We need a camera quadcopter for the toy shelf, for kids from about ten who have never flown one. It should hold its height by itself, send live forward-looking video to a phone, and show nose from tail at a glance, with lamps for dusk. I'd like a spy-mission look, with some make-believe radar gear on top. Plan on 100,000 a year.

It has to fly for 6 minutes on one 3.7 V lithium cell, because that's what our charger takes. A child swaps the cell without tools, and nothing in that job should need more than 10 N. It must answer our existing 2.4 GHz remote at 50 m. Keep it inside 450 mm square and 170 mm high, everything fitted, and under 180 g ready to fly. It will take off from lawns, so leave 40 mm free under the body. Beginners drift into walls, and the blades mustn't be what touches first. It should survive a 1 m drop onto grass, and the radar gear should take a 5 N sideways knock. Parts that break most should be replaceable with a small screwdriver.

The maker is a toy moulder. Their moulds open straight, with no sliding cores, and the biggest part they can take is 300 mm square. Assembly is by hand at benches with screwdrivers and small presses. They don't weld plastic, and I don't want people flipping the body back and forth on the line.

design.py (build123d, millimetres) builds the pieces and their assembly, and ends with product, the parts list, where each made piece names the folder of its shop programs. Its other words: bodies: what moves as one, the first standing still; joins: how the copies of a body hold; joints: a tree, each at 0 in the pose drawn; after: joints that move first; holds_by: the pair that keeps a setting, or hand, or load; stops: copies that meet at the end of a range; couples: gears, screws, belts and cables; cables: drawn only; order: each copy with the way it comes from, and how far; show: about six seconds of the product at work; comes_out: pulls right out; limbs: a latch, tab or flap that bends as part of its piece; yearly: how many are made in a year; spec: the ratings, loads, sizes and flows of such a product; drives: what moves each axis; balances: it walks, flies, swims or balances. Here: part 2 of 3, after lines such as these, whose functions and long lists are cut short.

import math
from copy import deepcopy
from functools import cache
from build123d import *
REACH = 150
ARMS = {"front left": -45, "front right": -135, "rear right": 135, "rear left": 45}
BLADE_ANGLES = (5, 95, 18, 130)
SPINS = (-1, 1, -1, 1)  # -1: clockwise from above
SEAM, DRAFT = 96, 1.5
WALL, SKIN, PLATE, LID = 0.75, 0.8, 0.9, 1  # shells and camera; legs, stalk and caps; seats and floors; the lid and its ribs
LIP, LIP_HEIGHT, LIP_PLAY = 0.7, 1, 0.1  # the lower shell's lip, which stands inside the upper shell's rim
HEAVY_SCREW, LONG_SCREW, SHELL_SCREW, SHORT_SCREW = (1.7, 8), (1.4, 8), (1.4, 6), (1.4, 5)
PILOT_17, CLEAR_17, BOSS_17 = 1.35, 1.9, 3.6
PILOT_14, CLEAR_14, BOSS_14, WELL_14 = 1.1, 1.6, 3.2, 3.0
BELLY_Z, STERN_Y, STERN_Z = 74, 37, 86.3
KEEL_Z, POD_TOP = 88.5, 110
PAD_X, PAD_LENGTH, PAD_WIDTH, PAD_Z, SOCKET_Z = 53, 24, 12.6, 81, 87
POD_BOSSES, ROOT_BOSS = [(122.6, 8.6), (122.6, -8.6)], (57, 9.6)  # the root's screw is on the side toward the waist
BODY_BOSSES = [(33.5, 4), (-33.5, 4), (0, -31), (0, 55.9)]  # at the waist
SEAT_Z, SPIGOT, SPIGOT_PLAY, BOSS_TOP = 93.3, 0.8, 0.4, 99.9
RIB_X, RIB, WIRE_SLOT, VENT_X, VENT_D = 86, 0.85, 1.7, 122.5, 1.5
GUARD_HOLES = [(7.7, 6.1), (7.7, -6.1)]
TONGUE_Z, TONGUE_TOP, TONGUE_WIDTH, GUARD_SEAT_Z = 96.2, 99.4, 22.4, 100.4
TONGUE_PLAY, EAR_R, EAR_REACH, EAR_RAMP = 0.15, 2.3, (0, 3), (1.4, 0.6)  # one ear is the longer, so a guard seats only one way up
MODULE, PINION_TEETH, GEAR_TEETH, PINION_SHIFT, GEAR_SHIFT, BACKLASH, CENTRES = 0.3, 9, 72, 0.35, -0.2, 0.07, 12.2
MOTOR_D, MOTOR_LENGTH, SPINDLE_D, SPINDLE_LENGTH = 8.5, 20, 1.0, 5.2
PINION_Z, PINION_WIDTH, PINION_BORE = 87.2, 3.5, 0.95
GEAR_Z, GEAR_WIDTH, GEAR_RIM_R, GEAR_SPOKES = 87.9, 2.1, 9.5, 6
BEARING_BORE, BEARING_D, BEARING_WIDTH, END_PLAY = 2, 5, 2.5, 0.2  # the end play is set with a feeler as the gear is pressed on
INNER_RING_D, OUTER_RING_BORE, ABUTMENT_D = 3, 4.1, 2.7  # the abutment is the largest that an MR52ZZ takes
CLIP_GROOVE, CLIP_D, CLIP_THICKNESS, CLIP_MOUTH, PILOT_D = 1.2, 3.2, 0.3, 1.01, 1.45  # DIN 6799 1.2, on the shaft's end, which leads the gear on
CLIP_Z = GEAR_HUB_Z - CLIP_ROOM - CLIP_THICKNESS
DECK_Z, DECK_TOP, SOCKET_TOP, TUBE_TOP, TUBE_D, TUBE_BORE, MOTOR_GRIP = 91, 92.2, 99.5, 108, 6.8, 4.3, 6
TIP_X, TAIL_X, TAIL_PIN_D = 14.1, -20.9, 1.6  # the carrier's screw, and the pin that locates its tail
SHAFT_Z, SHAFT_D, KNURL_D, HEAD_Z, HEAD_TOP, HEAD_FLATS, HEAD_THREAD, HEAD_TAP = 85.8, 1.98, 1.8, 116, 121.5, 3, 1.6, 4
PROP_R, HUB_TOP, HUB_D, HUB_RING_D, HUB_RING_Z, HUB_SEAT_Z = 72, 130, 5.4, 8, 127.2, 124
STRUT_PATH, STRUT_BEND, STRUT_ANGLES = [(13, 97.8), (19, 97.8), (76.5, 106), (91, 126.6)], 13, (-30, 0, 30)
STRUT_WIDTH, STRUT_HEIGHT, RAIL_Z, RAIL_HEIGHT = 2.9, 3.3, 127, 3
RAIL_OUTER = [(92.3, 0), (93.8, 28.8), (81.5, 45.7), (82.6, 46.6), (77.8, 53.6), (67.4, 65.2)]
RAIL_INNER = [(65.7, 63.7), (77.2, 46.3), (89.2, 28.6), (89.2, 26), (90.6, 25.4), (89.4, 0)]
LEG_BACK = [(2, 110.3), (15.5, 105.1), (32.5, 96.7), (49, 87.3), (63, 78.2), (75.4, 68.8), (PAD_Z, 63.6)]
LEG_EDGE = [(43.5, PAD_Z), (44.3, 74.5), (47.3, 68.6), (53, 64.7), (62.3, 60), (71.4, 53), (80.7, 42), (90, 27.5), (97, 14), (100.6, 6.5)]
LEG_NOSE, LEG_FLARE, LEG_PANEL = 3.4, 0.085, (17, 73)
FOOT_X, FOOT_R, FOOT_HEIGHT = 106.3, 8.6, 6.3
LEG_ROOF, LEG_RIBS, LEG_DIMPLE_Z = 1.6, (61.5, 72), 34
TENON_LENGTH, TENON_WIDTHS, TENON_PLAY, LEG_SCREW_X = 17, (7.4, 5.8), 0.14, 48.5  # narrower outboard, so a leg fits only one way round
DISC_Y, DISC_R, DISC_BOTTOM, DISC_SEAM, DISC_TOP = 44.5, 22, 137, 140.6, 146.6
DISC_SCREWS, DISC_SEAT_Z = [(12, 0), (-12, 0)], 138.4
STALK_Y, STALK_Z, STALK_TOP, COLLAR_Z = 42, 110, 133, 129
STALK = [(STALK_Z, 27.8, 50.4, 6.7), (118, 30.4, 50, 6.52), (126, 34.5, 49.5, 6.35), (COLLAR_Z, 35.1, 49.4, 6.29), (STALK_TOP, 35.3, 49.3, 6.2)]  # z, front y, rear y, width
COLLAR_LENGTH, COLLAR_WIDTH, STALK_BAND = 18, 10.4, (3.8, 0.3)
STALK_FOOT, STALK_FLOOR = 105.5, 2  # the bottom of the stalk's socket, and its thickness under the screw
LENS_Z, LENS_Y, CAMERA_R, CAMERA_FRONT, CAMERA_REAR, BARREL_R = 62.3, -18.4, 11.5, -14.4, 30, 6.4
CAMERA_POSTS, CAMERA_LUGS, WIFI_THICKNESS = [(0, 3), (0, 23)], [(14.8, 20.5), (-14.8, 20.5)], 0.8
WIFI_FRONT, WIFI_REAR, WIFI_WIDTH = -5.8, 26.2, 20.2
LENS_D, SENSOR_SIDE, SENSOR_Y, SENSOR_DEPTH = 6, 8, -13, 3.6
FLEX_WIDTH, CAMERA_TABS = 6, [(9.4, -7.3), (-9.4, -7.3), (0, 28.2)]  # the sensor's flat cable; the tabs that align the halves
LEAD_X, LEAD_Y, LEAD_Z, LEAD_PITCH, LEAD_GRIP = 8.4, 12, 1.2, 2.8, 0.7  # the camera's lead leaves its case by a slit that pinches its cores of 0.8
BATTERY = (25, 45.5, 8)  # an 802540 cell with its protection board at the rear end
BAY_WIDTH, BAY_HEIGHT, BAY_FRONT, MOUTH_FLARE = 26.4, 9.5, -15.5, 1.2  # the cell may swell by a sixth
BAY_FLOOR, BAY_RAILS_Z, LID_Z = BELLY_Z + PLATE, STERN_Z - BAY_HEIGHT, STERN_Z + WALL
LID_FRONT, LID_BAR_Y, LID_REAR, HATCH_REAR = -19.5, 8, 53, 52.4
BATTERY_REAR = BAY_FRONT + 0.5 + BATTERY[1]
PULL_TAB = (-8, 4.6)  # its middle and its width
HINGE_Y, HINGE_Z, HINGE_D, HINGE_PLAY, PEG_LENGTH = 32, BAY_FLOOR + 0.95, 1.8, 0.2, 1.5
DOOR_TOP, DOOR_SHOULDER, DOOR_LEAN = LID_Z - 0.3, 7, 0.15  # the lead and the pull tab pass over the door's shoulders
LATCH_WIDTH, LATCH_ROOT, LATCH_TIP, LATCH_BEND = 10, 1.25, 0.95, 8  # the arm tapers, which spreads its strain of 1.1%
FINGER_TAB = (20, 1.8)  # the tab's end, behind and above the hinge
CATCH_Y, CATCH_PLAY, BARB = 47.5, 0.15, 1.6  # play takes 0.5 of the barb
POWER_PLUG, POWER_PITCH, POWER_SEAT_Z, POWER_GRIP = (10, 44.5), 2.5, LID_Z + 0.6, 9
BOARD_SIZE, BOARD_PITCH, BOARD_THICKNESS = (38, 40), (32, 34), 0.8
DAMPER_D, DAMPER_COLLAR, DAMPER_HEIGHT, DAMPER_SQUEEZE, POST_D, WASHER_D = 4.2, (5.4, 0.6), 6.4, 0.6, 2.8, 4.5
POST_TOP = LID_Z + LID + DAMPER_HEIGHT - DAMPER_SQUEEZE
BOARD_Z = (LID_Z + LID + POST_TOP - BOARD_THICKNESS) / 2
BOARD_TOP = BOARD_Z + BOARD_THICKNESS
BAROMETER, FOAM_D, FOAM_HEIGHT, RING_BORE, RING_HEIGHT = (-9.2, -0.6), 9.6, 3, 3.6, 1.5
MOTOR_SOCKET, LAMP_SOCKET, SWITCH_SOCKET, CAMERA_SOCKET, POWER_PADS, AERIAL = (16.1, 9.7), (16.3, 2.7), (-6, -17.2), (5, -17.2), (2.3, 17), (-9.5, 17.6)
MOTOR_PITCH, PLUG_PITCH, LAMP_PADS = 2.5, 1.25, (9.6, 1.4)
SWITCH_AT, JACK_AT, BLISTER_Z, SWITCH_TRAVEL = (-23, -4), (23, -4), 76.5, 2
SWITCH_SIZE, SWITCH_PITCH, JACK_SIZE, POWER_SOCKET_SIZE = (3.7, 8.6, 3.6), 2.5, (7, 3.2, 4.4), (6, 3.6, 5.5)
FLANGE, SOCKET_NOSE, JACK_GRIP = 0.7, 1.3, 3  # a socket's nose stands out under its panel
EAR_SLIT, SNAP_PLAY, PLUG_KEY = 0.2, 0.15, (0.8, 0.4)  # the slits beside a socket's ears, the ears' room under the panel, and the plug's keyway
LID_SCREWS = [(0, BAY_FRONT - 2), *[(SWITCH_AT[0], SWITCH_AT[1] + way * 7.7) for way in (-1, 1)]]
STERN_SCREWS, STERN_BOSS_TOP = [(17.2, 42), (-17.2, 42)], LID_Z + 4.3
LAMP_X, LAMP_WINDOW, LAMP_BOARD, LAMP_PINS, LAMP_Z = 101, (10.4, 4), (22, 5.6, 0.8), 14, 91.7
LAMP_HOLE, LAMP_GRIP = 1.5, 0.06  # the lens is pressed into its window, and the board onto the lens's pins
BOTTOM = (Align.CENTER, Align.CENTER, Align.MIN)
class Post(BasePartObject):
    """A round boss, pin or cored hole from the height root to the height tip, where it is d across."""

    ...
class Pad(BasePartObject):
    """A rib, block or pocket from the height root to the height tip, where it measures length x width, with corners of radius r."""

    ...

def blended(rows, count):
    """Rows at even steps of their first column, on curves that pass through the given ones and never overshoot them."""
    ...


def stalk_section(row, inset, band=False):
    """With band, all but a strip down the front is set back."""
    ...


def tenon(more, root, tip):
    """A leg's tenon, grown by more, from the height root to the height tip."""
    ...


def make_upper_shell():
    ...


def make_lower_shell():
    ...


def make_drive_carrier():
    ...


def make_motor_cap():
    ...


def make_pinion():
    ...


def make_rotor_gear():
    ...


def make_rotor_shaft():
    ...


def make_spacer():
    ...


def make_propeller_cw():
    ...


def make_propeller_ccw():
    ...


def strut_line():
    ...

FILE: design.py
def make_guard():
    with BuildPart() as strut:
        with BuildSketch(Plane((STRUT_PATH[0][0], 0, STRUT_PATH[0][1]), (0, 1, 0), (1, 0, 0))) as section:
            wide, narrow, high = STRUT_WIDTH / 2, STRUT_WIDTH / 2 - 0.2, STRUT_HEIGHT / 2
            Polygon((wide, 0), (narrow, high), (-narrow, high), (-wide, 0), (-narrow, -high), (narrow, -high), align=None)
            fillet([v for v in section.vertices() if abs(v.Y) > 1], 0.7)
        sweep(path=strut_line())
        split(bisect_by=Plane((RAIL_INNER[-1][0] + 1.9, 0, RAIL_Z), z_dir=(-1, 0, 0)))
    with BuildPart() as guard:
        with BuildSketch(Plane.XY.offset(RAIL_Z - RAIL_HEIGHT / 2)):
            Polygon(*[(x, -y) for x, y in RAIL_OUTER[:0:-1]], *RAIL_OUTER, *RAIL_INNER, *[(x, -y) for x, y in RAIL_INNER[-2::-1]], align=None)
        extrude(amount=RAIL_HEIGHT)
        chamfer(edges().filter_by(Plane.XY), 0.4)
        with BuildSketch(Plane.XY.offset(TONGUE_Z)):  # the tongue, which plugs into the pod
            Circle(16.4)
            with Locations((15, 0)):
                Rectangle(10, TONGUE_WIDTH, mode=Mode.INTERSECT)
            for (x, y), reach in zip(GUARD_HOLES, EAR_REACH):
                SlotCenterPoint((x + 2 - reach / 2, y), (x - reach, y), 2 * EAR_R)
            with Locations(*GUARD_HOLES):
                Circle(CLEAR_14 / 2, mode=Mode.SUBTRACT)
            with Locations((9, 0)):
                Circle(3.7, mode=Mode.SUBTRACT)
        extrude(amount=TONGUE_TOP - TONGUE_Z)
        for (x, y), reach in zip(GUARD_HOLES, EAR_REACH):  # ramps lead each ear in between the bosses
            tip, (run, rise) = x - reach - EAR_R - 0.05, EAR_RAMP
            with BuildSketch(Plane.XZ.offset(-y)):
                Polygon((tip, TONGUE_Z), (tip + run, TONGUE_Z), (tip, TONGUE_Z + rise), align=None)
                Polygon((tip, TONGUE_TOP), (tip, TONGUE_TOP - rise), (tip + run, TONGUE_TOP), align=None)
            extrude(amount=EAR_R + 0.5, both=True, mode=Mode.SUBTRACT)
        add([Rot(0, 0, angle) * strut.part for angle in STRUT_ANGLES])
    return deepcopy(guard.part)


def leg_body(inset):
    """The leg and its foot before the inner side is cut open."""
    wires = []
    for z, x in blended(LEG_BACK, 14):
        side, nose = LEG_NOSE - inset, x - 2.2 * inset
        cheek = x - LEG_NOSE - inset
        points = [(cheek - 30, side + 30 * LEG_FLARE), (cheek, side), (nose, 0), (cheek, -side), (cheek - 30, -side - 30 * LEG_FLARE)]
        a, b, c, d, e = [Vector(*p, z) for p in points]
        wires.append(Wire([Edge.make_spline([b, c, d], [Vector(1, -2 * LEG_FLARE, 0), Vector(-1, -2 * LEG_FLARE, 0)]), *[Edge.make_line(*pair) for pair in ((d, e), (e, a), (a, b))]]))
    with BuildPart() as body:
        add(Solid.make_loft(wires))
        if inset:
            split(bisect_by=Plane.XY.offset(PAD_Z - LEG_ROOF * inset / SKIN), keep=Keep.BOTTOM)
        with BuildSketch(Plane.XZ):
            rim, top = FOOT_X + FOOT_R - inset, FOOT_HEIGHT - inset
            with BuildLine():
                Polyline((FOOT_X + 3.2, top), (FOOT_X, top), (FOOT_X, -inset), (rim, -inset), (rim - 0.08, 1.5))
                ThreePointArc((rim - 0.08, 1.5), (rim - 1.9 + 0.3 * inset, top - 1.5 + 0.3 * inset), (FOOT_X + 3.2, top))
            make_face()
        revolve(axis=Axis((FOOT_X, 0, 0), (0, 0, 1)))
        add(tenon(-inset, PAD_Z - 0.5 - 2 * inset, SOCKET_Z - LEG_ROOF * inset / SKIN))
        if not inset:
            chamfer(edges().group_by(Axis.Z)[-1], 0.4)
    return body.part


def under_leg(width):
    """All that lies on the inner side of the leg's open edge."""
    with BuildPart() as under:
        with BuildSketch(Plane.XZ):
            with BuildLine():
                Spline(*LEG_EDGE)
                Polyline(LEG_EDGE[-1], (LEG_EDGE[-1][0] + 0.7, -3), (10, -3), (10, PAD_Z + 1), (LEG_EDGE[0][0] - 0.05, PAD_Z + 1), LEG_EDGE[0])
            make_face()
        extrude(amount=width / 2, both=True)
    return under.part


def make_leg():
    with BuildPart() as leg:
        add(leg_body(0))
        add(leg_body(SKIN), mode=Mode.SUBTRACT)
        with BuildPart():  # ribs across the channel
            with Locations(*[(x, 0) for x in LEG_RIBS]):
                Pad(WALL, 20, PAD_Z, LEG_EDGE[5][1] - 4)
            add(leg_body(SKIN / 2), mode=Mode.INTERSECT)
        add(under_leg(30), mode=Mode.SUBTRACT)
        with BuildSketch(Plane.XZ):  # the long flat on its back
            back = [(x - 0.8, z) for z, x in blended(LEG_BACK, 60) if LEG_PANEL[0] < z < LEG_PANEL[1]]
            with BuildLine():
                Spline(*back[::3], *back[-1:] * bool((len(back) - 1) % 3))
                Polyline(back[-1], (back[-1][0] - 0.4, back[-1][1] + 3), (FOOT_X + 9, back[-1][1] + 3), (FOOT_X + 9, back[0][1] - 4), back[0])
            make_face()
        extrude(amount=6, both=True, mode=Mode.SUBTRACT)
        x, z = min(back, key=lambda point: abs(point[1] - LEG_DIMPLE_Z))
        with Locations((x + 0.35, 0)):  # the dimple on its back
            Post(1.6, z + 3, z, 3, mode=Mode.SUBTRACT)
        with Locations((LEG_SCREW_X, 0)):
            Post(CLEAR_17, PAD_Z, SOCKET_Z + 1, 0, mode=Mode.SUBTRACT)
    return leg.part


def stalk_body(inset):
    with BuildPart() as body:
        for row in blended(STALK, 10):
            with BuildSketch(Plane.XY.offset(row[0])):
                add(stalk_section(row, inset, True))
        loft()
        with BuildSketch(Plane.XY.offset(STALK_Z)):  # the tenon, which takes a knock on the disc to the socket's walls
            add(stalk_section(STALK[0], inset, True))
        extrude(amount=STALK_FOOT - STALK_Z, taper=-0.5 if inset else 0.5)
    return body.part


def make_stalk():
    with BuildPart() as stalk:
        add(stalk_body(0))
        add(stalk_body(SKIN), mode=Mode.SUBTRACT)
    return stalk.part


def disc_body(inset, side):
    """The disc's upper (side 1) or lower (-1) half: a shallow crown with a round shoulder."""
    height, fall, shoulder = (DISC_TOP - DISC_SEAM, 2.6, 3.6) if side > 0 else (DISC_SEAM - DISC_BOTTOM, 0.5, 2.9)
    rim, top, edge = DISC_R - inset, side * (height - inset), side * (height - inset - fall)
    with BuildPart() as body:
        with BuildSketch(Plane.XZ.shift_origin((0, 0, DISC_SEAM))) as section:
            with BuildLine():
                TangentArc((0, top), (rim - 0.1, edge), tangent=(1, 0))
                Polyline((rim - 0.1, edge), (rim, 0), (0, 0), (0, top))
            make_face()
            fillet(section.vertices().sort_by_distance((rim, edge, 0))[0], shoulder - inset)
        revolve(axis=Axis.Z)
    return body.part


def make_disc_top():
    with BuildPart() as grooves:
        with BuildSketch(Plane.XY.offset(DISC_SEAM + 0.8)):
            for line in ([(-12, -22), (-7, -8.5), (0, -2.6), (7, -8.5), (12, -22)], [(-18, 17), (-8, 4.6), (0, -1), (8, 4.6), (18, 17)]):
                with BuildLine() as groove:
                    Spline(*line)
                trace(groove.line, 0.9)
        extrude(amount=10)
        add(disc_body(0.25, 1), mode=Mode.SUBTRACT)
    with BuildPart() as top:
        add(disc_body(0, 1))
        add(disc_body(PLATE + 0.1, 1), mode=Mode.SUBTRACT)
        add(grooves.part, mode=Mode.SUBTRACT)
        with Locations(*DISC_SCREWS):
            Post(BOSS_14, DISC_TOP - 1.4, DISC_SEAT_Z + PLATE)
            Post(PILOT_14, DISC_SEAT_Z, DISC_SEAT_Z + SHORT_SCREW[1] + 0.6, 0, mode=Mode.SUBTRACT)
    return top.part


def make_disc_bottom():
    stalk_y = STALK_Y - DISC_Y
    with BuildPart() as bottom:
        add(disc_body(0, -1))
        add(disc_body(WALL, -1), mode=Mode.SUBTRACT)
        with BuildSketch(Plane.XZ):  # the lip inside the upper half's rim
            lip = DISC_R - PLATE - 0.1 - LIP_PLAY
            Polygon((lip - LIP - 0.05, DISC_SEAM - 2.8), (lip + 0.5, DISC_SEAM - 1), (lip + 0.5, DISC_SEAM), (lip, DISC_SEAM), (lip - 0.2, DISC_SEAM + 0.8), (lip - LIP + 0.05, DISC_SEAM + 0.8), align=None)
        revolve(axis=Axis.Z)
        with Locations((0, stalk_y + 0.3)):
            Pad(COLLAR_WIDTH, COLLAR_LENGTH, DISC_BOTTOM + 0.5, COLLAR_Z, 1.8, 1)
            Pad(COLLAR_WIDTH - 2, COLLAR_LENGTH - 2, DISC_SEAM, STALK_TOP + PLATE, 0.8, 1, mode=Mode.SUBTRACT)
        with BuildSketch(Plane((0, -DISC_Y, STALK_TOP))):
            add(stalk_section(STALK[-1], -0.1))
        extrude(amount=COLLAR_Z - STALK_TOP, taper=-3, mode=Mode.SUBTRACT)
        with Locations((0, stalk_y)):  # the post that draws disc and stalk down on the canopy
            Post(BOSS_17 - 0.2, STALK_TOP + 0.5, STALK_FOOT + 0.1)
            Post(PILOT_17, STALK_FOOT, STALK_FOOT + 6.8, 0, mode=Mode.SUBTRACT)
            Post(1.9, STALK_TOP + 2, STALK_TOP - 10, mode=Mode.SUBTRACT)
        with Locations(*DISC_SCREWS):
            Post(WELL_14 + 2.2, DISC_BOTTOM + 0.5, DISC_SEAT_Z + PLATE + 0.8)
            Post(WELL_14, DISC_BOTTOM - 1, DISC_SEAT_Z, mode=Mode.SUBTRACT)
            Post(CLEAR_14, DISC_BOTTOM, DISC_SEAM, 0, mode=Mode.SUBTRACT)
            Post(BOSS_14 + 0.2, DISC_SEAM, DISC_SEAT_Z + PLATE, mode=Mode.SUBTRACT)
    return bottom.part


def camera_body(inset):
    with BuildPart() as body:
        with BuildSketch() as side:
            radius, barrel = CAMERA_R - inset, BARREL_R - inset
            Polygon((0, LENS_Y - 0.1 + inset), (barrel - 0.2, LENS_Y + 0.1 + inset), (barrel, CAMERA_FRONT + 0.6 * inset), (radius, CAMERA_FRONT + 2.4 + 0.6 * inset),
                    (radius, CAMERA_REAR - 0.4 - inset), (0, CAMERA_REAR - inset), align=None)
            fillet(side.vertices().group_by(Axis.X)[-1].sort_by(Axis.Y)[-1], 3.5 - inset)
            fillet(side.vertices().group_by(Axis.X)[-1].sort_by(Axis.Y)[0], 6.5 - inset)
            fillet(side.vertices().sort_by(Axis.Y)[1], 1.2 - inset)
        revolve(axis=Axis.Y)
    return body.part


def lens_opening():
    return Solid.make_cylinder(LENS_D / 2 + 0.1, SENSOR_Y - LENS_Y + 1, Plane.XZ.offset(-SENSOR_Y))


def lead_notch():
    with BuildPart() as notch:
        with Locations((CAMERA_R - 0.5, LEAD_Y)):
            Pad(3, 2 * LEAD_PITCH + 0.8, -1, LEAD_Z + LEAD_GRIP / 2, draft=3)
    return notch.part


def camera_case(side):
    """What the two halves of the camera share; z = 0 on the lens."""
    with BuildPart() as case:
        add(camera_body(0))
        add(camera_body(WALL), mode=Mode.SUBTRACT)
        with BuildPart():  # the sensor's cradle and the board's posts
            with Locations((0, SENSOR_Y + SENSOR_DEPTH / 2)):
                Pad(SENSOR_SIDE + 2.1, SENSOR_DEPTH + 2.1, side * CAMERA_R, side * 1.5)
                Pad(SENSOR_SIDE + 0.05, SENSOR_DEPTH + 0.05, 0, side * CAMERA_R, mode=Mode.SUBTRACT)
                with Locations((0, SENSOR_DEPTH / 2 + 0.5)):  # open at the back, where the flat cable leaves its upper edge
                    Pad(FLEX_WIDTH + 0.6, 2, 0, side * CAMERA_R, mode=Mode.SUBTRACT)
                with Locations((0, -1)):
                    Pad(RIB, SENSOR_DEPTH - 1.2, side * CAMERA_R, side * (SENSOR_SIDE / 2 + 0.05))
            with Locations(*CAMERA_POSTS):
                Post(BOSS_14 if side > 0 else WELL_14 + 2, side * CAMERA_R, side * WIFI_THICKNESS / 2)
            add(camera_body(WALL / 2), mode=Mode.INTERSECT)
        with Locations((0, LEAD_Y)), GridLocations(3, 0, 3, 1):  # vents
            Pad(1.2, 10, side * (CAMERA_R - 3), side * (CAMERA_R + 1), draft=0, mode=Mode.SUBTRACT)
        add(lens_opening(), mode=Mode.SUBTRACT)
        split(bisect_by=Plane.XY, keep=Keep.TOP if side > 0 else Keep.BOTTOM)
    return case.part


def make_camera_top():
    with BuildPart() as case:
        add(camera_case(1))
        with Locations(*CAMERA_POSTS):
            Post(5, CAMERA_R - 0.7, BELLY_Z - LENS_Z, 10)
            Post(PILOT_14, 0, 4.2, 0, mode=Mode.SUBTRACT)
            Post(1.6, CAMERA_R + 1, 5.2, mode=Mode.SUBTRACT)
        with BuildPart():  # two lugs, which are screwed to the belly from below
            with Locations((0, CAMERA_LUGS[0][1])):
                Pad(2 * CAMERA_LUGS[0][0], RIB, 0, CAMERA_R - 0.5)
            add(camera_body(WALL / 2), mode=Mode.SUBTRACT)
            with Locations(*CAMERA_LUGS):
                Post(WELL_14 + 1.9, 0, BELLY_Z - LENS_Z)
                Post(WELL_14, 0, BELLY_Z - LENS_Z - PLATE, mode=Mode.SUBTRACT)
                Post(CLEAR_14, 0, CAMERA_R + 1, 0, mode=Mode.SUBTRACT)
        add(lead_notch(), mode=Mode.SUBTRACT)
    return case.part


def make_camera_bottom():
    with BuildPart() as case:
        add(camera_case(-1))
        with Locations(*CAMERA_POSTS):
            Post(WELL_14, -CAMERA_R - 1, -WIFI_THICKNESS / 2 - PLATE, mode=Mode.SUBTRACT)
            Post(CLEAR_14, -3, 0, 0, mode=Mode.SUBTRACT)
        for inset, root, tip in ((WALL / 2, -CAMERA_R, 0), (WALL + LIP_PLAY, 0, LIP_HEIGHT)):  # tabs inside the upper half's rim
            with BuildPart():
                for x, y in CAMERA_TABS:
                    with Locations((x, y)):
                        Pad(*((3, RIB) if x else (RIB, 3)), root, tip)
                add(camera_body(inset), mode=Mode.INTERSECT)
        with Locations((CAMERA_R - WALL / 2, LEAD_Y)):  # the tongue that pinches the lead
            Pad(WALL - 0.04, 2 * LEAD_PITCH + 0.5, 0, LEAD_Z - LEAD_GRIP / 2, draft=0)
    return case.part


def make_bay_lid():
    top, stern_x, stern_y = LID_Z + LID, *STERN_SCREWS[0]
    with BuildPart() as lid:
        with BuildSketch(Plane.XY.offset(LID_Z)):
            with Locations((0, (LID_FRONT + LID_REAR) / 2)):
                RectangleRounded(BAY_WIDTH + 2.2, LID_REAR - LID_FRONT, 1)
            with Locations((0, (HINGE_Y - 2 + LID_REAR) / 2)):
                RectangleRounded(BAY_WIDTH + 4.4, LID_REAR - HINGE_Y + 2, 1)
            with GridLocations(0, BOARD_PITCH[1], 1, 2):
                SlotCenterToCenter(BOARD_PITCH[0], DAMPER_D + 0.8)
            with Locations(*STERN_SCREWS):
                Circle(DAMPER_D / 2 + 0.5)
            with Locations(SWITCH_AT):  # the wing over the switch, and its tie; the lead is laid in from the side
                RectangleRounded(5.8, 19.2, 1)
                Rectangle(11, 4, align=(Align.MIN, Align.CENTER))
                with Locations((-1.3, 0)):
                    Rectangle(5, 6.2, mode=Mode.SUBTRACT)
            with Locations(*LID_SCREWS):
                Circle(CLEAR_14 / 2, mode=Mode.SUBTRACT)
            with Locations((0, LID_BAR_Y)), GridLocations(0, 22.5, 1, 2):
                RectangleRounded(BAY_WIDTH - 5.4, 20, 3, mode=Mode.SUBTRACT)
            with Locations((0, HINGE_Y + 4.2)):
                RectangleRounded(BAY_WIDTH - 5, 6.5, 2, mode=Mode.SUBTRACT)
            with Locations((0, CATCH_Y - 2.5)):  # the barb's window
                Rectangle(LATCH_WIDTH + 0.8, 5, mode=Mode.SUBTRACT)
        extrude(amount=LID)
        with Locations((0, stern_y - 1.2)):  # ribs that lead the plug's push to the screws; the rear one is the latch's catch
            Pad(2 * stern_x, LID, top, top + 2.6)
        with Locations((0, CATCH_Y + LID / 2 + 0.03)):
            Pad(BAY_WIDTH + 3.4, LID, top, top + 2.6)
        with Locations((0, (HINGE_Y - 2 + CATCH_Y) / 2 + 0.3)), GridLocations(BAY_WIDTH + 2.6, 0, 2, 1):  # ribs that take the door's push when it is forced past its stop
            Pad(LID, CATCH_Y - HINGE_Y + 2, top, top + 2.6)
        with Locations((0, (LID_FRONT + HINGE_Y) / 2 + 2)), GridLocations(BAY_WIDTH - 2, 0, 2, 1):
            Pad(LID, HINGE_Y - LID_FRONT + 2, top, top + 1.1)
        with Locations(*STERN_SCREWS):  # caps over the stern's bosses
            Post(DAMPER_D + 0.9, top, STERN_BOSS_TOP + LID)
            Post(BOSS_14, LID_Z, STERN_BOSS_TOP, mode=Mode.SUBTRACT)
            Post(CLEAR_14, LID_Z, STERN_BOSS_TOP + 2, 0, mode=Mode.SUBTRACT)
        with Locations(*BOARD_HOLES):  # the board's screws tighten on these, which sets the dampers' squeeze
            Post(POST_D - 0.1, top, POST_TOP)
            Post(PILOT_14, POST_TOP, POST_TOP - SHORT_SCREW[1] - 0.6, 0, mode=Mode.SUBTRACT)
        with Locations(POWER_PLUG):  # the socket snaps in from above, clear of the battery's way
            length, width, _ = POWER_SOCKET_SIZE
            Pad(length + 2.8, width + 3.2, top, POWER_SEAT_Z + PLATE)
            Pad(length + 0.2, width + 0.2, LID_Z, top + 1, draft=0, mode=Mode.SUBTRACT)
            Pad(length + 1.4, width - 0.8, LID_Z, POWER_SEAT_Z, draft=0, mode=Mode.SUBTRACT)
        with Locations(SWITCH_AT):
            with Locations((2.25, 0)):
                Pad(LID, 16.5, top, top + 2.4)
            with GridLocations(0, 7.8, 1, 2):  # fingers that hold the switch down
                Pad(3, 1.3, LID_Z, BLISTER_Z + WALL + SWITCH_SIZE[2], draft=1)
        with Locations((0, HINGE_Y)), GridLocations(BAY_WIDTH + PEG_LENGTH + 0.1, 0, 2, 1):  # fingers that close the door's slots
            Pad(1.2, HINGE_D - 0.1, LID_Z, HINGE_Z + HINGE_D / 2 + 0.1)
        with Locations((0, HINGE_Y - HINGE_D / 2 + DOOR_LEAN - 0.53)):  # the door shuts against this
            Pad(8, 1, LID_Z, STERN_Z, draft=0)
        with Locations((0, LID_BAR_Y)), GridLocations(BAY_WIDTH - 4, 0, 2, 1):  # ribs over the battery, with ramps at their ends
            with BuildSketch(Plane.YZ.offset(-RIB / 2), mode=Mode.PRIVATE) as side:
                Polygon((-18, LID_Z), (-15, STERN_Z), (15, STERN_Z), (18, LID_Z), align=None)
            add(extrude(side.sketch, RIB, mode=Mode.PRIVATE))
    return lid.part


def make_battery_door():
    half, height = HINGE_D / 2, DOOR_TOP - HINGE_Z
    catch, barb = CATCH_Y - HINGE_Y - CATCH_PLAY, LID_Z + BARB - HINGE_Z
    with BuildPart() as door:
        with BuildSketch(Plane.YZ):
            Polygon((-half, 0), (half, 0), (half + 0.1, height), (DOOR_LEAN - half, height), align=None)
        extrude(amount=BAY_WIDTH / 2, both=True)
        with BuildPart(mode=Mode.INTERSECT):
            Pad(BAY_WIDTH - 0.6, 6, 0, DOOR_SHOULDER)
            Pad(LATCH_WIDTH, 6, 0, height, draft=0)
        Cylinder(half, BAY_WIDTH + 2 * PEG_LENGTH, rotation=(0, 90, 0))
        with BuildSketch(Plane.YZ):  # the latch: an arm, a barb with its lead-in, and a tab; a finger on the tab bends the barb down
            y, z = FINGER_TAB
            Polygon((0, height - LATCH_ROOT), (catch + 0.2, height - LATCH_TIP), (y - 1.5, z), (y, z), (y, z + 0.6), (catch + 1.2, height), (catch + 0.05, height),
                    (catch - 0.3, barb), (catch - 0.9, barb), (catch - 4, height), (0, height), align=None)
        extrude(amount=LATCH_WIDTH / 2, both=True)
    return door.part


def make_lamp_lens():
    top = LAMP_Z - KEEL_Z
    with BuildPart() as lens:
        Pad(*LAMP_WINDOW, WALL, 0, 1.5, 0)
        chamfer(edges().group_by(Axis.Z)[0], 0.2)
        Pad(LAMP_PINS + 3.4, LAMP_WINDOW[1] + 1.2, WALL, WALL + 1, 1, 0)
        Pad(LAMP_WINDOW[0] - 2.2, LAMP_WINDOW[1] - 2.2, 3 * WALL, 1.1, 0.6, 1, mode=Mode.SUBTRACT)
        with GridLocations(LAMP_PINS, 0, 2, 1):
            Post(2.6, 2 * WALL, top)
            Post(LAMP_HOLE + LAMP_GRIP, 2 * WALL, top + LAMP_BOARD[2] + 0.2, 0)
            Post(LAMP_HOLE - 0.3, top + LAMP_BOARD[2] + 0.2, SEAM - SPIGOT - KEEL_Z, 3.5)
    return lens.part


def make_lamp_board():
    with BuildPart() as board:
        with BuildSketch():
            RectangleRounded(*LAMP_BOARD[:2], 1)
            with GridLocations(LAMP_PINS, 0, 2, 1):
                Circle(LAMP_HOLE / 2, mode=Mode.SUBTRACT)
        extrude(amount=LAMP_BOARD[2])
    return board.part


def make_flight_board():
    with BuildPart() as board:
        with BuildSketch():
            RectangleRounded(*BOARD_SIZE, 2)
            with Locations(*BOARD_HOLES):
                Circle(DAMPER_D / 2, mode=Mode.SUBTRACT)
        extrude(amount=BOARD_THICKNESS)
    return board.part


def make_wifi_board():
    with BuildPart() as board:
        with BuildSketch():
            with Locations((0, (WIFI_FRONT + WIFI_REAR) / 2)):
                RectangleRounded(WIFI_WIDTH, WIFI_REAR - WIFI_FRONT, 1)
            with Locations(*CAMERA_POSTS):
                Circle(CLEAR_14 / 2, mode=Mode.SUBTRACT)
        extrude(amount=WIFI_THICKNESS)
    return board.part


def make_damper():
    """A grommet of 30 Shore A. Two collars hold the board; only its ends touch the post, the lid and the screw's washer."""
    outside, bore, collar, board, end = DAMPER_D / 2, POST_D / 2, DAMPER_COLLAR[0] / 2, BOARD_THICKNESS / 2, DAMPER_HEIGHT / 2
    half = [(outside, board), (collar, board), (collar, board + DAMPER_COLLAR[1]), (outside, board + DAMPER_COLLAR[1]), (outside, end), (bore, end), (bore, end - 1.4), (bore + 0.2, end - 1.8)]
    with BuildPart() as damper:
        with BuildSketch(Plane.XZ):
            Polygon(*half, *[(r, -z) for r, z in half[::-1]], align=None)
        revolve(axis=Axis.Z)
    return damper.part


def make_sensor_ring():
    """Foam tape, sticky on both faces, round the barometer; no glue lies over its port."""
    with BuildPart() as ring:
        Post(FOAM_D, 0, RING_HEIGHT, 0)
        Post(RING_BORE, 0, RING_HEIGHT, 0, mode=Mode.SUBTRACT)
    return ring.part


def make_sensor_pad():
    """Bare open-cell foam on the ring, through which the barometer breathes."""
    with BuildPart() as pad:
        Post(FOAM_D, 0, FOAM_HEIGHT, 0)
    return pad.part


# Bought parts

def make_motor_can():
    with BuildPart() as can:
        Post(MOTOR_D, 0, MOTOR_LENGTH, 0)
        chamfer(edges().filter_by(GeomType.CIRCLE), 0.3)
        Post(SPINDLE_D + 0.06, 0, MOTOR_LENGTH - 3, 0, mode=Mode.SUBTRACT)
    return can.part


def make_motor_spindle():
    with BuildPart() as spindle:
        Post(SPINDLE_D, -SPINDLE_LENGTH, MOTOR_LENGTH - 3.1, 0)
        chamfer(edges().sort_by(Axis.Z)[0], 0.15)
    return spindle.part


def make_outer_ring():
    with BuildPart() as ring:
        Post(BEARING_D, 0, BEARING_WIDTH, 0)
        Post(OUTER_RING_BORE, 0, BEARING_WIDTH, 0, mode=Mode.SUBTRACT)
        Post(OUTER_RING_BORE, 0.25, BEARING_WIDTH - 0.25, 0)
        Post(INNER_RING_D + 0.06, 0, BEARING_WIDTH, 0, mode=Mode.SUBTRACT)
        Post(OUTER_RING_BORE, 0.62, BEARING_WIDTH - 0.62, 0, mode=Mode.SUBTRACT)
    return ring.part


def make_inner_ring():
    with BuildPart() as ring:
        Post(INNER_RING_D, 0, BEARING_WIDTH, 0)
        Post(OUTER_RING_BORE - 0.06, 0.65, BEARING_WIDTH - 0.65, 0)  # the balls in their cage
        Post(BEARING_BORE, 0, BEARING_WIDTH, 0, mode=Mode.SUBTRACT)
    return ring.part


def make_rotor_clip():
    with BuildPart() as clip:
        with BuildSketch():
            Circle(CLIP_D / 2)
            Circle(CLIP_GROOVE / 2, mode=Mode.SUBTRACT)
            Polygon((0, -CLIP_MOUTH / 2), (0.5, -CLIP_MOUTH / 2), (2, -1), (2, 1), (0.5, CLIP_MOUTH / 2), (0, CLIP_MOUTH / 2), align=None, mode=Mode.SUBTRACT)
        extrude(amount=CLIP_THICKNESS)
    return clip.part


def make_screw(d, length, head, height, point):
    with BuildPart() as screw:
        with BuildSketch(Plane.XZ) as side:
            Polygon((0, -length), (d / 2 - point / 2, -length), (d / 2, point - length), (d / 2, 0), (head / 2, 0), (head / 2, height), (0, height), align=None)
            fillet(side.vertices().group_by(Axis.X)[-1].sort_by(Axis.Y)[-1], height / 2)
        revolve(axis=Axis.Z)
        with PolarLocations(0, 2, 0, 180):
            Pad(0.4 * head, 0.1 * head, height, height / 2, draft=8, mode=Mode.SUBTRACT)
    return screw.part


def make_tapping_screw(d, length):
    return make_screw(d, length, round(1.9 * d, 1), 0.83 * d, 0.8 * d)


def make_board_screw():
    with BuildPart() as screw:
        add(make_tapping_screw(*SHORT_SCREW))
        Post(WASHER_D, 0, 0.3, 0)
    return screw.part


def make_battery():
    with BuildPart() as battery:
        Box(*BATTERY, align=BOTTOM)
        fillet(edges().filter_by(Axis.Y), 2)
        with BuildSketch(Plane.YZ.offset(PULL_TAB[0])):  # the tape that pulls it out
            end, top = BATTERY[1] / 2, BATTERY[2]
            Polygon((end - 1, top), (end - 1, top - 0.2), (end + 4.5, top - 0.2), (end + 13, top - 5.2), (end + 13.1, top - 5), (end + 4.6, top), align=None)
        extrude(amount=PULL_TAB[1] / 2, both=True)
    return battery.part

def make_lens_module():
    with BuildPart() as module:
        with Locations((0, SENSOR_Y + SENSOR_DEPTH / 2, 0)):
            Box(SENSOR_SIDE, SENSOR_DEPTH, SENSOR_SIDE)
        with Locations(Plane.XZ.offset(-SENSOR_Y)):
            Cylinder(LENS_D / 2, SENSOR_Y - LENS_Y - 0.2, align=BOTTOM)
        with Locations(Plane.XZ.offset(-LENS_Y - 0.8)):
            Cone(0.6, 1.2, 0.6, align=BOTTOM, mode=Mode.SUBTRACT)
    return module.part


def make_switch_case():
    with BuildPart() as case:
        Box(*SWITCH_SIZE, align=BOTTOM)
        Box(1.7, 1.5 + SWITCH_TRAVEL, 2, align=BOTTOM, mode=Mode.SUBTRACT)
    return case.part


def make_switch_slider():
    with BuildPart() as slider:
        Pad(1.5, 1.5, 1.95, -3.5, draft=0)
    return slider.part


def make_socket(length, width, height, panel):
    """A keyed socket, mouth down, which goes into its panel from above with its lead on: a flange lies on the panel, whose underside is z = 0.
    Two ears on sprung tongues latch under it, and the plug keeps them out."""
    with BuildPart() as socket:
        Pad(length, width, -SOCKET_NOSE, height - SOCKET_NOSE + FLANGE, draft=0)
        Pad(length + 0.6, width + 1.4, panel, panel + FLANGE, draft=0)
        with BuildSketch(Plane.XZ):
            ear = length / 2 + 0.5
            Polygon((-ear, -SNAP_PLAY), (-length / 2, -SOCKET_NOSE), (length / 2, -SOCKET_NOSE), (ear, -SNAP_PLAY), align=None)
        extrude(amount=width / 2 - 0.6, both=True)
        with BuildSketch(Plane.XY.offset(-SOCKET_NOSE)):
            add(plug_section(length, width))
            with GridLocations(length, width - 1.2 - EAR_SLIT, 2, 2):
                Rectangle(2, EAR_SLIT)
        extrude(amount=height, mode=Mode.SUBTRACT)
    return socket.part


def plug_section(length, width):
    with BuildSketch() as section:
        Rectangle(length - 1.2, width - 1.2)
        with Locations((0, width / 2 - 0.6)):
            Rectangle(*PLUG_KEY, align=(Align.CENTER, Align.MAX), mode=Mode.SUBTRACT)
    return section.sketch


def make_plug(length, width, height, grip):
    with BuildPart() as plug:
        extrude(plug_section(length, width), height)
        Pad(length - 0.4, width - 0.4, 0, -grip, draft=0)
        Pad(length + 0.4, width + 0.4, 1 - grip, -grip, draft=0)  # a ridge for the fingers
    return plug.part


def arm_place(angle, x=0, y=0, z=0, turn=(0, 0, 0)):
    return Location((0, 0, 0), (0, 0, angle)) * Location((x, y, z), turn)


def arms(x=0, y=0, z=0, turn=(0, 0, 0)):
    """The same place on each of the four arms."""
    return [arm_place(angle, x, y, z, turn) for angle in ARMS.values()]


def rotors(z):
    return [arm_place(angle, REACH, 0, z, (0, 0, blade - angle)) for angle, blade in zip(ARMS.values(), BLADE_ANGLES)]


UPWARD = (180, 0, 0)
BEARING_HEIGHTS = (DECK_Z, TUBE_TOP - BEARING_WIDTH)
BOARD_HOLES = [(x * BOARD_PITCH[0] / 2, y * BOARD_PITCH[1] / 2) for x, y in ((1, -1), (-1, -1), (-1, 1), (1, 1))]
SHELL_HOLES = [*[tuple(place.position)[:2] for x, y in POD_BOSSES for place in arms(x, y)],
               *[tuple(arm_place(angle, ROOT_BOSS[0], ROOT_BOSS[1] * (1 if angle % 180 == 135 else -1)).position)[:2] for angle in ARMS.values()], *BODY_BOSSES]
MOTOR_PLACES = arms(REACH - CENTRES, 0, DECK_TOP)

if __name__ == "__main__":
    carrier, cap, guard, leg, spacer = make_drive_carrier(), make_motor_cap(), make_guard(), make_leg(), make_spacer()
    can, spindle, pinion, gear, shaft = make_motor_can(), make_motor_spindle(), make_pinion(), make_rotor_gear(), make_rotor_shaft()
    outer_ring, inner_ring, clockwise, anticlockwise = make_outer_ring(), make_inner_ring(), make_propeller_cw(), make_propeller_ccw()
    lens, lamp, damper, clip, board_screw = make_lamp_lens(), make_lamp_board(), make_damper(), make_rotor_clip(), make_board_screw()
    heavy_screw, long_screw, shell_screw, short_screw = (make_tapping_screw(*size) for size in (HEAVY_SCREW, LONG_SCREW, SHELL_SCREW, SHORT_SCREW))
    hub_screw = make_screw(HEAD_THREAD, 6, 3.2, 1.3, 0.3)
    assembly = Compound(children=[
        Location() * make_lower_shell(),  # Lower shell-1
        Location() * make_upper_shell(),  # Upper shell-1
        Location() * make_stalk(),  # Stalk-1
        Location((0, DISC_Y, 0)) * make_disc_bottom(),  # Disc bottom-1
        Location((0, DISC_Y, 0)) * make_disc_top(),  # Disc top-1
        *[place * leg for place in arms()],  # Leg
        *[place * guard for place in arms(REACH)],  # Guard
        *[place * carrier for place in arms(REACH)],  # Drive carrier
        *[place * cap for place in arms(REACH)],  # Motor cap
        *[place * can for place in MOTOR_PLACES[::2]],  # Motor
        *[place * spindle for place in MOTOR_PLACES[::2]],  # Motor spindle
        *[place * can for place in MOTOR_PLACES[1::2]],  # Anticlockwise motor
        *[place * spindle for place in MOTOR_PLACES[1::2]],  # Anticlockwise motor spindle
        *[place * pinion for place in arms(REACH - CENTRES, 0, PINION_Z, (0, 0, 180 / PINION_TEETH))],  # Pinion
        *[place * gear for place in arms(REACH, 0, GEAR_Z)],  # Rotor gear
        *[place * outer_ring for z in BEARING_HEIGHTS for place in arms(REACH, 0, z)],  # Bearing outer ring
        *[place * inner_ring for z in BEARING_HEIGHTS for place in arms(REACH, 0, z)],  # Bearing inner ring
        *[place * shaft for place in rotors(SHAFT_Z)],  # Rotor shaft
        *[place * clip for place in arms(REACH, 0, CLIP_Z)],  # Rotor clip
        *[place * spacer for place in rotors(TUBE_TOP)],  # Spacer
        rotors(0)[0] * clockwise,  # Yellow propeller B-1
        rotors(0)[1] * anticlockwise,  # Yellow propeller A-1
        rotors(0)[2] * clockwise,  # Black propeller B-1
        rotors(0)[3] * anticlockwise,  # Black propeller A-1
        *[place * hub_screw for place in rotors(HUB_SEAT_Z)],  # Propeller screw
        *[place * lens for place in arms(LAMP_X, 0, KEEL_Z)],  # Lamp lens
        *[place * lamp for place in arms(LAMP_X, 0, LAMP_Z + LAMP_BOARD[2], UPWARD)],  # Lamp board
        Location() * make_bay_lid(),  # Bay lid-1
        Location((0, HINGE_Y, HINGE_Z)) * make_battery_door(),  # Battery door-1
        Location((0, BATTERY_REAR - BATTERY[1] / 2, BAY_RAILS_Z)) * make_battery(),  # Battery-1
        Location((*POWER_PLUG, POWER_SEAT_Z)) * make_socket(*POWER_SOCKET_SIZE, PLATE),  # Battery socket-1
        Location((*POWER_PLUG, POWER_SEAT_Z - SOCKET_NOSE)) * make_plug(*POWER_SOCKET_SIZE, POWER_GRIP),  # Battery plug-1
        *[Location((x, y, BOARD_Z + BOARD_THICKNESS / 2)) * damper for x, y in BOARD_HOLES],  # Damper
        Location((0, 0, BOARD_Z)) * make_flight_board(),  # Flight board-1
        Location((*BAROMETER, BOARD_TOP)) * make_sensor_ring(),  # Sensor ring-1
        Location((*BAROMETER, BOARD_TOP + RING_HEIGHT)) * make_sensor_pad(),  # Sensor pad-1
        Location((*SWITCH_AT, BLISTER_Z + WALL)) * make_switch_case(),  # Switch-1
        Location((SWITCH_AT[0], SWITCH_AT[1] - SWITCH_TRAVEL / 2, BLISTER_Z + WALL)) * make_switch_slider(),  # Switch slider-1
        Location((*JACK_AT, BLISTER_Z), (0, 0, 90)) * make_socket(*JACK_SIZE, WALL),  # Camera socket-1
        Location((*JACK_AT, BLISTER_Z - SOCKET_NOSE), (0, 0, 90)) * make_plug(*JACK_SIZE, JACK_GRIP),  # Camera plug-1
        Location((0, 0, LENS_Z)) * make_camera_top(),  # Camera top-1
        Location((0, 0, LENS_Z)) * make_camera_bottom(),  # Camera bottom-1
        Location((0, 0, LENS_Z)) * make_lens_module(),  # Lens module-1
        Location((0, 0, LENS_Z - WIFI_THICKNESS / 2)) * make_wifi_board(),  # Wi-Fi board-1
        *[Location((x, y, SEAT_Z), UPWARD) * shell_screw for x, y in SHELL_HOLES],  # Shell screw
        *[place * heavy_screw for place in arms(LEG_SCREW_X, 0, SOCKET_Z - LEG_ROOF, UPWARD)],  # Leg screw
        Location((0, STALK_Y, STALK_FOOT - STALK_FLOOR), UPWARD) * heavy_screw,  # Stalk screw-1
        *[place * long_screw for x, y in GUARD_HOLES for place in arms(REACH + x, y, GUARD_SEAT_Z)],  # Guard screw
        *[Location((x, y, POST_TOP)) * board_screw for x, y in BOARD_HOLES],  # Board screw
        *[place * short_screw for place in arms(REACH + TIP_X, 0, DECK_Z - WALL, UPWARD)],  # Carrier screw
        *[Location((x, y, LENS_Z - WIFI_THICKNESS / 2 - PLATE), UPWARD) * short_screw for x, y in CAMERA_POSTS],  # Camera screw
        *[Location((x, y, BELLY_Z - PLATE), UPWARD) * short_screw for x, y in CAMERA_LUGS],  # Camera screw
        *[Location((x, y, LID_Z + LID)) * short_screw for x, y in LID_SCREWS],  # Lid screw
        *[Location((x, y, STERN_BOSS_TOP + LID)) * short_screw for x, y in STERN_SCREWS],  # Lid screw
        *[Location((x, DISC_Y + y, DISC_SEAT_Z), UPWARD) * short_screw for x, y in DISC_SCREWS],  # Disc screw
    ])

BLACK, GLOSS, YELLOW = "#232326 plastic", "black plastic", "#f5d000 plastic"


def made(folder, material, finish=BLACK, **more):
    return {"folder": folder, "material": material, "finish": finish, **more}


def bought(name, material, finish, grams, **more):
    return {"bought": name, "material": material, "finish": finish, "grams": grams, **more}


def tapping(size):
    return {"bought": "TAPPING {}x{}".format(*size)}


def each(piece, first=1, last=4):
    return [f"{piece}-{k}" for k in range(first, last + 1)]


def on_arm(angle, x, y, z):
    return [round(v, 4) for v in arm_place(angle, x, y, z).position]


def put(copies, way=(0, 0, 1), travel=45):
    return {"put": copies, "from": list(way), "travel": travel}


def drive_steps(k):
    bearing = lambda n: [f"Bearing outer ring-{n}", f"Bearing inner ring-{n}"]
    return [{"group": f"motor {k}", "steps": [{"put": MOTORS[k - 1]}, put([f"Pinion-{k}"], DOWN)]},
            {"group": f"drive {k}", "steps": [{"put": [f"Drive carrier-{k}"]}, put(bearing(k), DOWN), put(bearing(k + 4)), put([f"Spacer-{k}"]), put([f"Rotor shaft-{k}"]),
                                              put([f"Rotor gear-{k}"], DOWN), put([f"Rotor clip-{k}"], on_arm([*ARMS.values()][k - 1], -1, 0, 0), 8), put([f"@motor {k}"])]},
            put([f"@drive {k}"])]


def turned(clockwise, anticlockwise):
    return {f"{arm} rotor": spin * (anticlockwise if spin > 0 else clockwise) for arm, spin in zip(ARMS, SPINS)}


def wire(d, colour, points, start, end):
    """A wire that leaves its first point along start and comes to its last along end."""
    legs = [(Vector(*b) - Vector(*a)).normalized() for a, b in zip(points, points[1:])]
    ways = [start, *[(a + b).normalized() for a, b in zip(legs, legs[1:])], end]
    return {"d": d, "finish": f"{colour} plastic", "through": [["frame", list(p), [round(v, 3) for v in way]] for p, way in zip(points, ways)]}


def arm_wires():
    """Each arm's two motor wires and two lamp wires, from the pod through the gripping slot to the flight board."""
    motor, lamp = REACH - CENTRES, LAMP_X - LAMP_PADS[0]
    for angle, spin in zip(ARMS.values(), SPINS):
        sx, sy = (math.copysign(1, v) for v in on_arm(angle, 1, 0, 0)[:2])
        for side, motor_colour, lamp_colour in zip((1, -1), ("red", "blue") if spin < 0 else ("white", "black"), ("yellow", "green")):
            way = [(motor - 4.3, 0.9, DECK_TOP + MOTOR_LENGTH - 0.5), (motor - 4.7, 0.9, POD_TOP - 1), (motor - 5.4, 0.9, 105.5), (125, 1.2, 100.5), (112, 2.2, 99),
                   (97, 2, 97.6), (RIB_X + 2, 0.42, 94.9), (RIB_X - 2, 0.42, 94.9), (70, 0.8, 97), (50, 1, 100), (34, 0.6, 103.5)]
            pad = (sx * MOTOR_SOCKET[0], sy * MOTOR_SOCKET[1] + side * sx * MOTOR_PITCH / 2)
            yield wire(0.8, motor_colour, [*[on_arm(angle, x, side * y, z) for x, y, z in way], (pad[0] + sx, pad[1] + sy, 105), (*pad, BOARD_TOP + 9), (*pad, BOARD_TOP)], on_arm(angle, -0.3, 0, -1), DOWN)
            way = [(lamp, LAMP_PADS[1], LAMP_Z + LAMP_BOARD[2]), (lamp - 1.6, 0.9, 93.9), (RIB_X + 1, 0.4, 93.8), (RIB_X - 2, 0.4, 93.8), (70, 0.5, 95.6), (50, 0.6, 98), (32, 0.5, 101.4)]
            pad = (sx * LAMP_SOCKET[0], sy * LAMP_SOCKET[1] + side * sx * PLUG_PITCH / 2)
            yield wire(0.5, lamp_colour, [*[on_arm(angle, x, side * y, z) for x, y, z in way], (sx * 21, sy * 9, 104), (*pad, BOARD_TOP + 8), (*pad, BOARD_TOP)], UP, DOWN)


def body_wires():
    x, y = POWER_PLUG
    for side, colour in ((1, "red"), (-1, "black")):
        lead, pad = x + side * POWER_PITCH / 2, (POWER_PADS[0] * side, POWER_PADS[1])
        yield wire(1.4, colour, [(lead, BATTERY_REAR, HINGE_Z + DOOR_SHOULDER + 1), (lead, 36, 83.2), (lead, 40, 78.5), (lead, 39.6, 72.5), (lead, 42.4, 68),
                                 (lead, y + 0.8, 72), (lead, y, POWER_SEAT_Z - SOCKET_NOSE - POWER_GRIP)], [0, 1, 0], UP)
        yield wire(1.4, colour, [(lead, y, POWER_SEAT_Z - SOCKET_NOSE + FLANGE + POWER_SOCKET_SIZE[2]), (lead - 1, y - 4.5, 100), (pad[0] + 4, 30, 102), (pad[0] + 1, 21.3, 99.5), (*pad, BOARD_TOP)], UP, DOWN)
        pad = (SWITCH_SOCKET[0] + side * PLUG_PITCH / 2, SWITCH_SOCKET[1])
        yield wire(0.6, colour, [(SWITCH_AT[0], SWITCH_AT[1] + SWITCH_PITCH * (1 + side) / 2, BLISTER_Z + WALL + SWITCH_SIZE[2]), (SWITCH_AT[0], SWITCH_AT[1] + side, 97), (-13, -14 + side, 106), (*pad, BOARD_TOP + 8), (*pad, BOARD_TOP)], UP, DOWN)
    for k, colour in zip((-1, 0, 1), ("red", "yellow", "black")):
        step, pad = k * PLUG_PITCH, (CAMERA_SOCKET[0] + k * PLUG_PITCH, CAMERA_SOCKET[1])
        jack = (JACK_AT[0], JACK_AT[1] + step)
        yield wire(0.7, colour, [(*jack, BLISTER_Z - SOCKET_NOSE + FLANGE + JACK_SIZE[2]), (jack[0], jack[1] - 2, 97), (13, -14 + step, 106), (*pad, BOARD_TOP + 8), (*pad, BOARD_TOP)], UP, DOWN)
        yield wire(0.8, colour, [(LEAD_X, LEAD_Y + k * LEAD_PITCH, LENS_Z + WIFI_THICKNESS / 2), (CAMERA_R - 0.7, LEAD_Y + 1.9 * step, LENS_Z + LEAD_Z),
                                 (CAMERA_R + 4, LEAD_Y - 0.6 + 1.6 * step, LENS_Z + LEAD_Z - 0.5), (28, 6 + step, 64), (41 + 0.7 * step, -4, 62.5),
                                 (33, -11 - step, 63), (jack[0] + 1.5, jack[1] - 1.5, 66.5), (*jack, BLISTER_Z - SOCKET_NOSE - JACK_GRIP)], [1, 0, 0.6], UP)
    yield wire(0.7, "grey", [(*AERIAL, BOARD_TOP), (AERIAL[0], AERIAL[1] + 3, 103), (AERIAL[0] - 2, AERIAL[1] + 20, 111)], UP, [0, 1, 0.2])  # a quarter wave at 2.4 GHz
    back, edge = SENSOR_Y + SENSOR_DEPTH - 0.15, LENS_Z + SENSOR_SIDE / 2  # the sensor's 24-way flat cable leaves its upper edge and folds down to the board
    yield wire(0.3, "orange", [(0, back, edge), (0, back + 1, edge + 1.3), (0, back + 2, edge), (0, back + 2.1, LENS_Z + 2.2), (0, back + 3.2, LENS_Z + 1), (0, WIFI_FRONT + 0.8, LENS_Z + 1)], UP, [0, 1, 0])


UP, DOWN = [0, 0, 1], [0, 0, -1]
PROPELLERS = ["Yellow propeller B-1", "Yellow propeller A-1", "Black propeller B-1", "Black propeller A-1"]
MOTORS = [[f"{motor}-{n}", f"{motor} spindle-{n}"] for n in (1, 2) for motor in ("Motor", "Anticlockwise motor")]
# Two articles on like plugs. Their hand is seen from the spindle's end, and is that of their rotors seen from above.
MOTOR_UNIT, REVERSE_UNIT = (f"coreless DC motor 8520 {hand}, 3.7 V 3 A, 59000 rpm, knurled 1 mm spindle, with {leads} leads and JST EH plug"
                            for hand, leads in (("CW", "red and blue"), ("CCW", "white and black")))
BEARING_UNIT = "ball bearing MR52ZZ 2 x 5 x 2.5"
SWITCH_UNIT = "slide switch SS12D00, 30 V 0.5 A"
POWER_UNIT = "keyed battery connector pair with snap-in panel socket, 2 poles at 2.5 mm, 9 A, 15 A peak"
JACK_UNIT = "keyed connector pair with snap-in panel socket, 3 poles at 1.25 mm, 1 A"

product = {
    "name": "Toy camera quadcopter",
    "yearly": 100000,
    "pieces": {
        "Lower shell": made("lower_shell", "PP"),
        "Upper shell": made("upper_shell", "PP"),
        "Stalk": made("stalk", "PP", GLOSS),
        "Disc bottom": made("disc_bottom", "PP"),
        "Disc top": made("disc_top", "PP"),
        "Leg": made("leg", "PP"),
        "Guard": made("guard", "PP"),
        "Drive carrier": made("drive_carrier", "acetal (POM)", "white plastic"),
        "Motor cap": made("motor_cap", "PP", GLOSS),
        "Pinion": made("pinion", "PA6", "white plastic"),
        "Rotor gear": made("rotor_gear", "acetal (POM)", "white plastic"),
        "Rotor shaft": made("rotor_shaft", "bolt steel 23MnB4", "blackened steel"),
        "Spacer": made("spacer", "acetal (POM)", "white plastic"),
        "Yellow propeller B": made("propeller_cw", "PP", YELLOW),
        "Yellow propeller A": made("propeller_ccw", "PP", YELLOW),
        "Black propeller B": made("propeller_cw", "PP"),
        "Black propeller A": made("propeller_ccw", "PP"),
        "Lamp lens": made("lamp_lens", "PC", "clear"),
        "Lamp board": made("lamp_board", "FR4", "white plastic"),
        "Bay lid": made("bay_lid", "PA6"),
        "Battery door": made("battery_door", "PA6"),
        "Damper": made("damper", "silicone", "grey rubber"),
        "Flight board": made("flight_board", "FR4", "green plastic"),
        "Sensor ring": made("sensor_ring", "foam", "black rubber"),
        "Sensor pad": made("sensor_pad", "foam", "black rubber"),
        "Camera top": made("camera_top", "PP"),
        "Camera bottom": made("camera_bottom", "PP"),
        "Wi-Fi board": made("wifi_board", "FR4", "green plastic"),
        "Motor": bought(MOTOR_UNIT, "steel", "nickel", 4.7),
        "Motor spindle": bought(MOTOR_UNIT, "steel", "steel", 0.14),
        "Anticlockwise motor": bought(REVERSE_UNIT, "steel", "nickel", 4.7),
        "Anticlockwise motor spindle": bought(REVERSE_UNIT, "steel", "steel", 0.14),
        "Rotor clip": bought("E-clip DIN 6799 1.2", "spring steel", "blackened steel", 0.01, flexible=True),
        "Bearing outer ring": bought(BEARING_UNIT, "steel", "steel", 0.13),
        "Bearing inner ring": bought(BEARING_UNIT, "steel", "steel", 0.06),
        "Battery": bought("lithium polymer pouch cell 802540, 3.7 V 650 mAh 25C, with protection circuit, thermistor and pull tab", "lithium polymer", "aluminium", 18),
        "Battery socket": bought(POWER_UNIT, "PA6", "red plastic", 0.2),
        "Battery plug": bought(POWER_UNIT, "PA6", "red plastic", 0.2),
        "Switch": bought(SWITCH_UNIT, "steel", "nickel", 0.25),
        "Switch slider": bought(SWITCH_UNIT, "acetal (POM)", GLOSS, 0.05),
        "Camera socket": bought(JACK_UNIT, "PA6", "white plastic", 0.1),
        "Camera plug": bought(JACK_UNIT, "PA6", "white plastic", 0.1),
        "Lens module": bought("OV2640 camera module with lens and 24-way flat cable, 2.8 V", "PC", GLOSS, 0.6),
        "Propeller screw": {"bought": "ISO7045 M1.6x6"},  # the hexagon takes the torque; the screw has a nylon locking patch
        "Shell screw": tapping(SHELL_SCREW),
        "Leg screw": tapping(HEAVY_SCREW),
        "Stalk screw": tapping(HEAVY_SCREW),
        "Guard screw": tapping(LONG_SCREW),
        "Board screw": bought("washer-head tapping screw 1.4 x 5", "steel", "zinc steel", 0.12,
                              threads=[{"male": True, "d": SHORT_SCREW[0], "pitch": -0.6, "from": [0, 0, 0], "to": [0, 0, -SHORT_SCREW[1]]}]),
        "Carrier screw": tapping(SHORT_SCREW),
        "Camera screw": tapping(SHORT_SCREW),
        "Lid screw": tapping(SHORT_SCREW),
        "Disc screw": tapping(SHORT_SCREW),
    },
    "bodies": {
        "frame": ["Lower shell-1"],
        # Spacer and inner rings are a slip fit on the shaft, and only its drag turns them
        **{f"{arm} rotor": [f"Rotor shaft-{k}", f"Rotor gear-{k}", f"Rotor clip-{k}", f"Spacer-{k}", f"Bearing inner ring-{k}", f"Bearing inner ring-{k + 4}", PROPELLERS[k - 1], f"Propeller screw-{k}"]
           for k, arm in enumerate(ARMS, 1)},
        **{f"{arm} motor": [MOTORS[k - 1][1], f"Pinion-{k}"] for k, arm in enumerate(ARMS, 1)},
        "door": ["Battery door-1"],
        "slider": ["Switch slider-1"],
        "battery": ["Battery-1"],
        "battery plug": ["Battery plug-1"],
    },
    "joins": [
        # The fine straight knurls on spindle and shaft stand 0.03 proud and cut their own grooves; they are drawn plain
        *[[a, f"{b}-{k}", "press"] for k, (can, spindle) in enumerate(MOTORS, 1)
          for a, b in ((can, "Drive carrier"), (spindle, "Pinion"), (f"Rotor gear-{k}", "Rotor shaft"), (PROPELLERS[k - 1], "Rotor shaft"), (f"Lamp board-{k}", "Lamp lens"))],
        *[[f"Rotor clip-{k}", f"Rotor shaft-{k}", "snap"] for k in range(1, 5)],
        *[[lens, "Lower shell-1", "press"] for lens in each("Lamp lens")],
        *[[f"Bearing outer ring-{k + 1}", f"Drive carrier-{k % 4 + 1}", "press"] for k in range(8)],
        ["Battery socket-1", "Bay lid-1", "snap"],
        ["Camera socket-1", "Lower shell-1", "snap"],
        ["Sensor ring-1", "Flight board-1", "glue"],
        ["Sensor pad-1", "Sensor ring-1", "glue"],
    ],
    "joints": [
        *[{"name": f"{arm} {part}", "type": "hinge", "on": "frame", "moves": f"{arm} {part}", "at": on_arm(angle, x, 0, z), "axis": UP}
          for arm, angle in ARMS.items() for part, x, z in (("rotor", REACH, TUBE_TOP), ("motor", REACH - CENTRES, DECK_TOP))],
        {"name": "door", "type": "hinge", "on": "frame", "moves": "door", "at": [0, HINGE_Y, HINGE_Z], "axis": [-1, 0, 0], "range": [0, 90],
         "after": {"latch": LATCH_BEND}, "holds_by": ["Battery door-1", "Bay lid-1"]},
        {"name": "plug", "type": "slide", "on": "frame", "moves": "battery plug", "at": [*POWER_PLUG, POWER_SEAT_Z], "axis": DOWN, "range": [0, 16], "comes_out": True,
         "holds_by": ["Battery plug-1", "Battery socket-1"]},
        {"name": "battery", "type": "slide", "on": "frame", "moves": "battery", "at": [0, HINGE_Y, BAY_RAILS_Z], "axis": [0, 1, 0], "range": [0, 70], "comes_out": True,
         "after": {"plug": 16, "latch": LATCH_BEND, "door": 90}},
        {"name": "switch", "type": "slide", "on": "frame", "moves": "slider", "at": [*SWITCH_AT, BLISTER_Z], "axis": [0, 1, 0], "range": [0, SWITCH_TRAVEL],
         "holds_by": ["Switch slider-1", "Switch-1"]},
    ],
    "limbs": [{"name": "latch", "of": "Battery door-1", "box": [[-5.5, HINGE_D / 2 + 0.3, FINGER_TAB[1] - 0.5], [5.5, FINGER_TAB[0] + 0.5, LID_Z + BARB - HINGE_Z + 0.5]],
               "at": [0, HINGE_Y + HINGE_D / 2 + 0.2, DOOR_TOP - LATCH_ROOT / 2], "axis": [-1, 0, 0], "range": [0, LATCH_BEND]}],
    "stops": [{"joint": "door", "at": 0, "between": ["Battery door-1", "Bay lid-1"]}, {"joint": "door", "at": 90, "between": ["Battery door-1", "Lower shell-1"]},
              *[{"joint": "switch", "at": end, "between": ["Switch slider-1", "Switch-1"]} for end in (0, SWITCH_TRAVEL)]],
    "couples": [{"follows": f"{arm} motor", "drive": f"{arm} rotor", "ratio": -GEAR_TEETH / PINION_TEETH, "between": [f"Pinion-{k}", f"Rotor gear-{k}"]}
                for k, arm in enumerate(ARMS, 1)],
    # A motor (0.27 ohm, 0.6 mN m an ampere) gives 1.0 mN m for good (1.8 A) and 1.5 at full throttle (2.7 A); the 8:1 gears pass on 92% of it.
    # The arms' drag takes 9% of the lift, so a rotor hovers at 4300 rpm and 6.8 mN m. With 0.26 ohm in cell, leads, transistor and shunt,
    # it reaches 5500 rpm at 4.2 V, 5000 at 3.7 V and 4800 at 3.5 V: the four lift 1.65, 1.35 and 1.25 times the weight.
    "drives": [{"joint": f"{arm} rotor", "by": motor, "rated": 0.0073, "peak": 0.011, "speed": 5500 * 6} for arm, motor in zip(ARMS, MOTORS)],
    "balances": True,
    # Supply: one cell, 3.7 V, 5.7 A in hover and 11.4 A at full throttle, by 22 AWG leads and a keyed plug; the board comes with that socket on its leads.
    # VBAT, 3.7 V: each motor (2.7 A at full throttle; 26 AWG and a 3 A plug that fits no other socket) by its own 5 A transistor (57 A in pulses), 2 A flyback diode
    # and 10 milliohm shunt; the four lamps (20 mA each) by one more. A blocked motor would draw 10 A: the controller cuts all four after 50 ms over 4 A.
    # VSW, 3.7 V 0.47 A, behind a resettable fuse of 1.1 A (0.55 A on the warm board) and the slide switch: the camera (0.41 A at most) by a three-core lead, whose third core is its trigger.
    # +3V3, 60 mA, from a regulator on VSW: controller, radio, inertial chip and barometer, which all run down to 2.4 V.
    # With the switch off, resistors hold all gates low, so motors and lamps stop. On the Wi-Fi board a step-up converter keeps 3.6 V before the 3.3 V regulator
    # when the cell sags; 2.8 and 1.2 V come from the 3.3.
    # On its dampers the flight board rings at about 300 Hz, between the blades' 143 to 183 Hz and the motors' 570 to 730 Hz; the gyro's own filter takes out the rotors' shake.
    "cables": [*arm_wires(), *body_wires()],
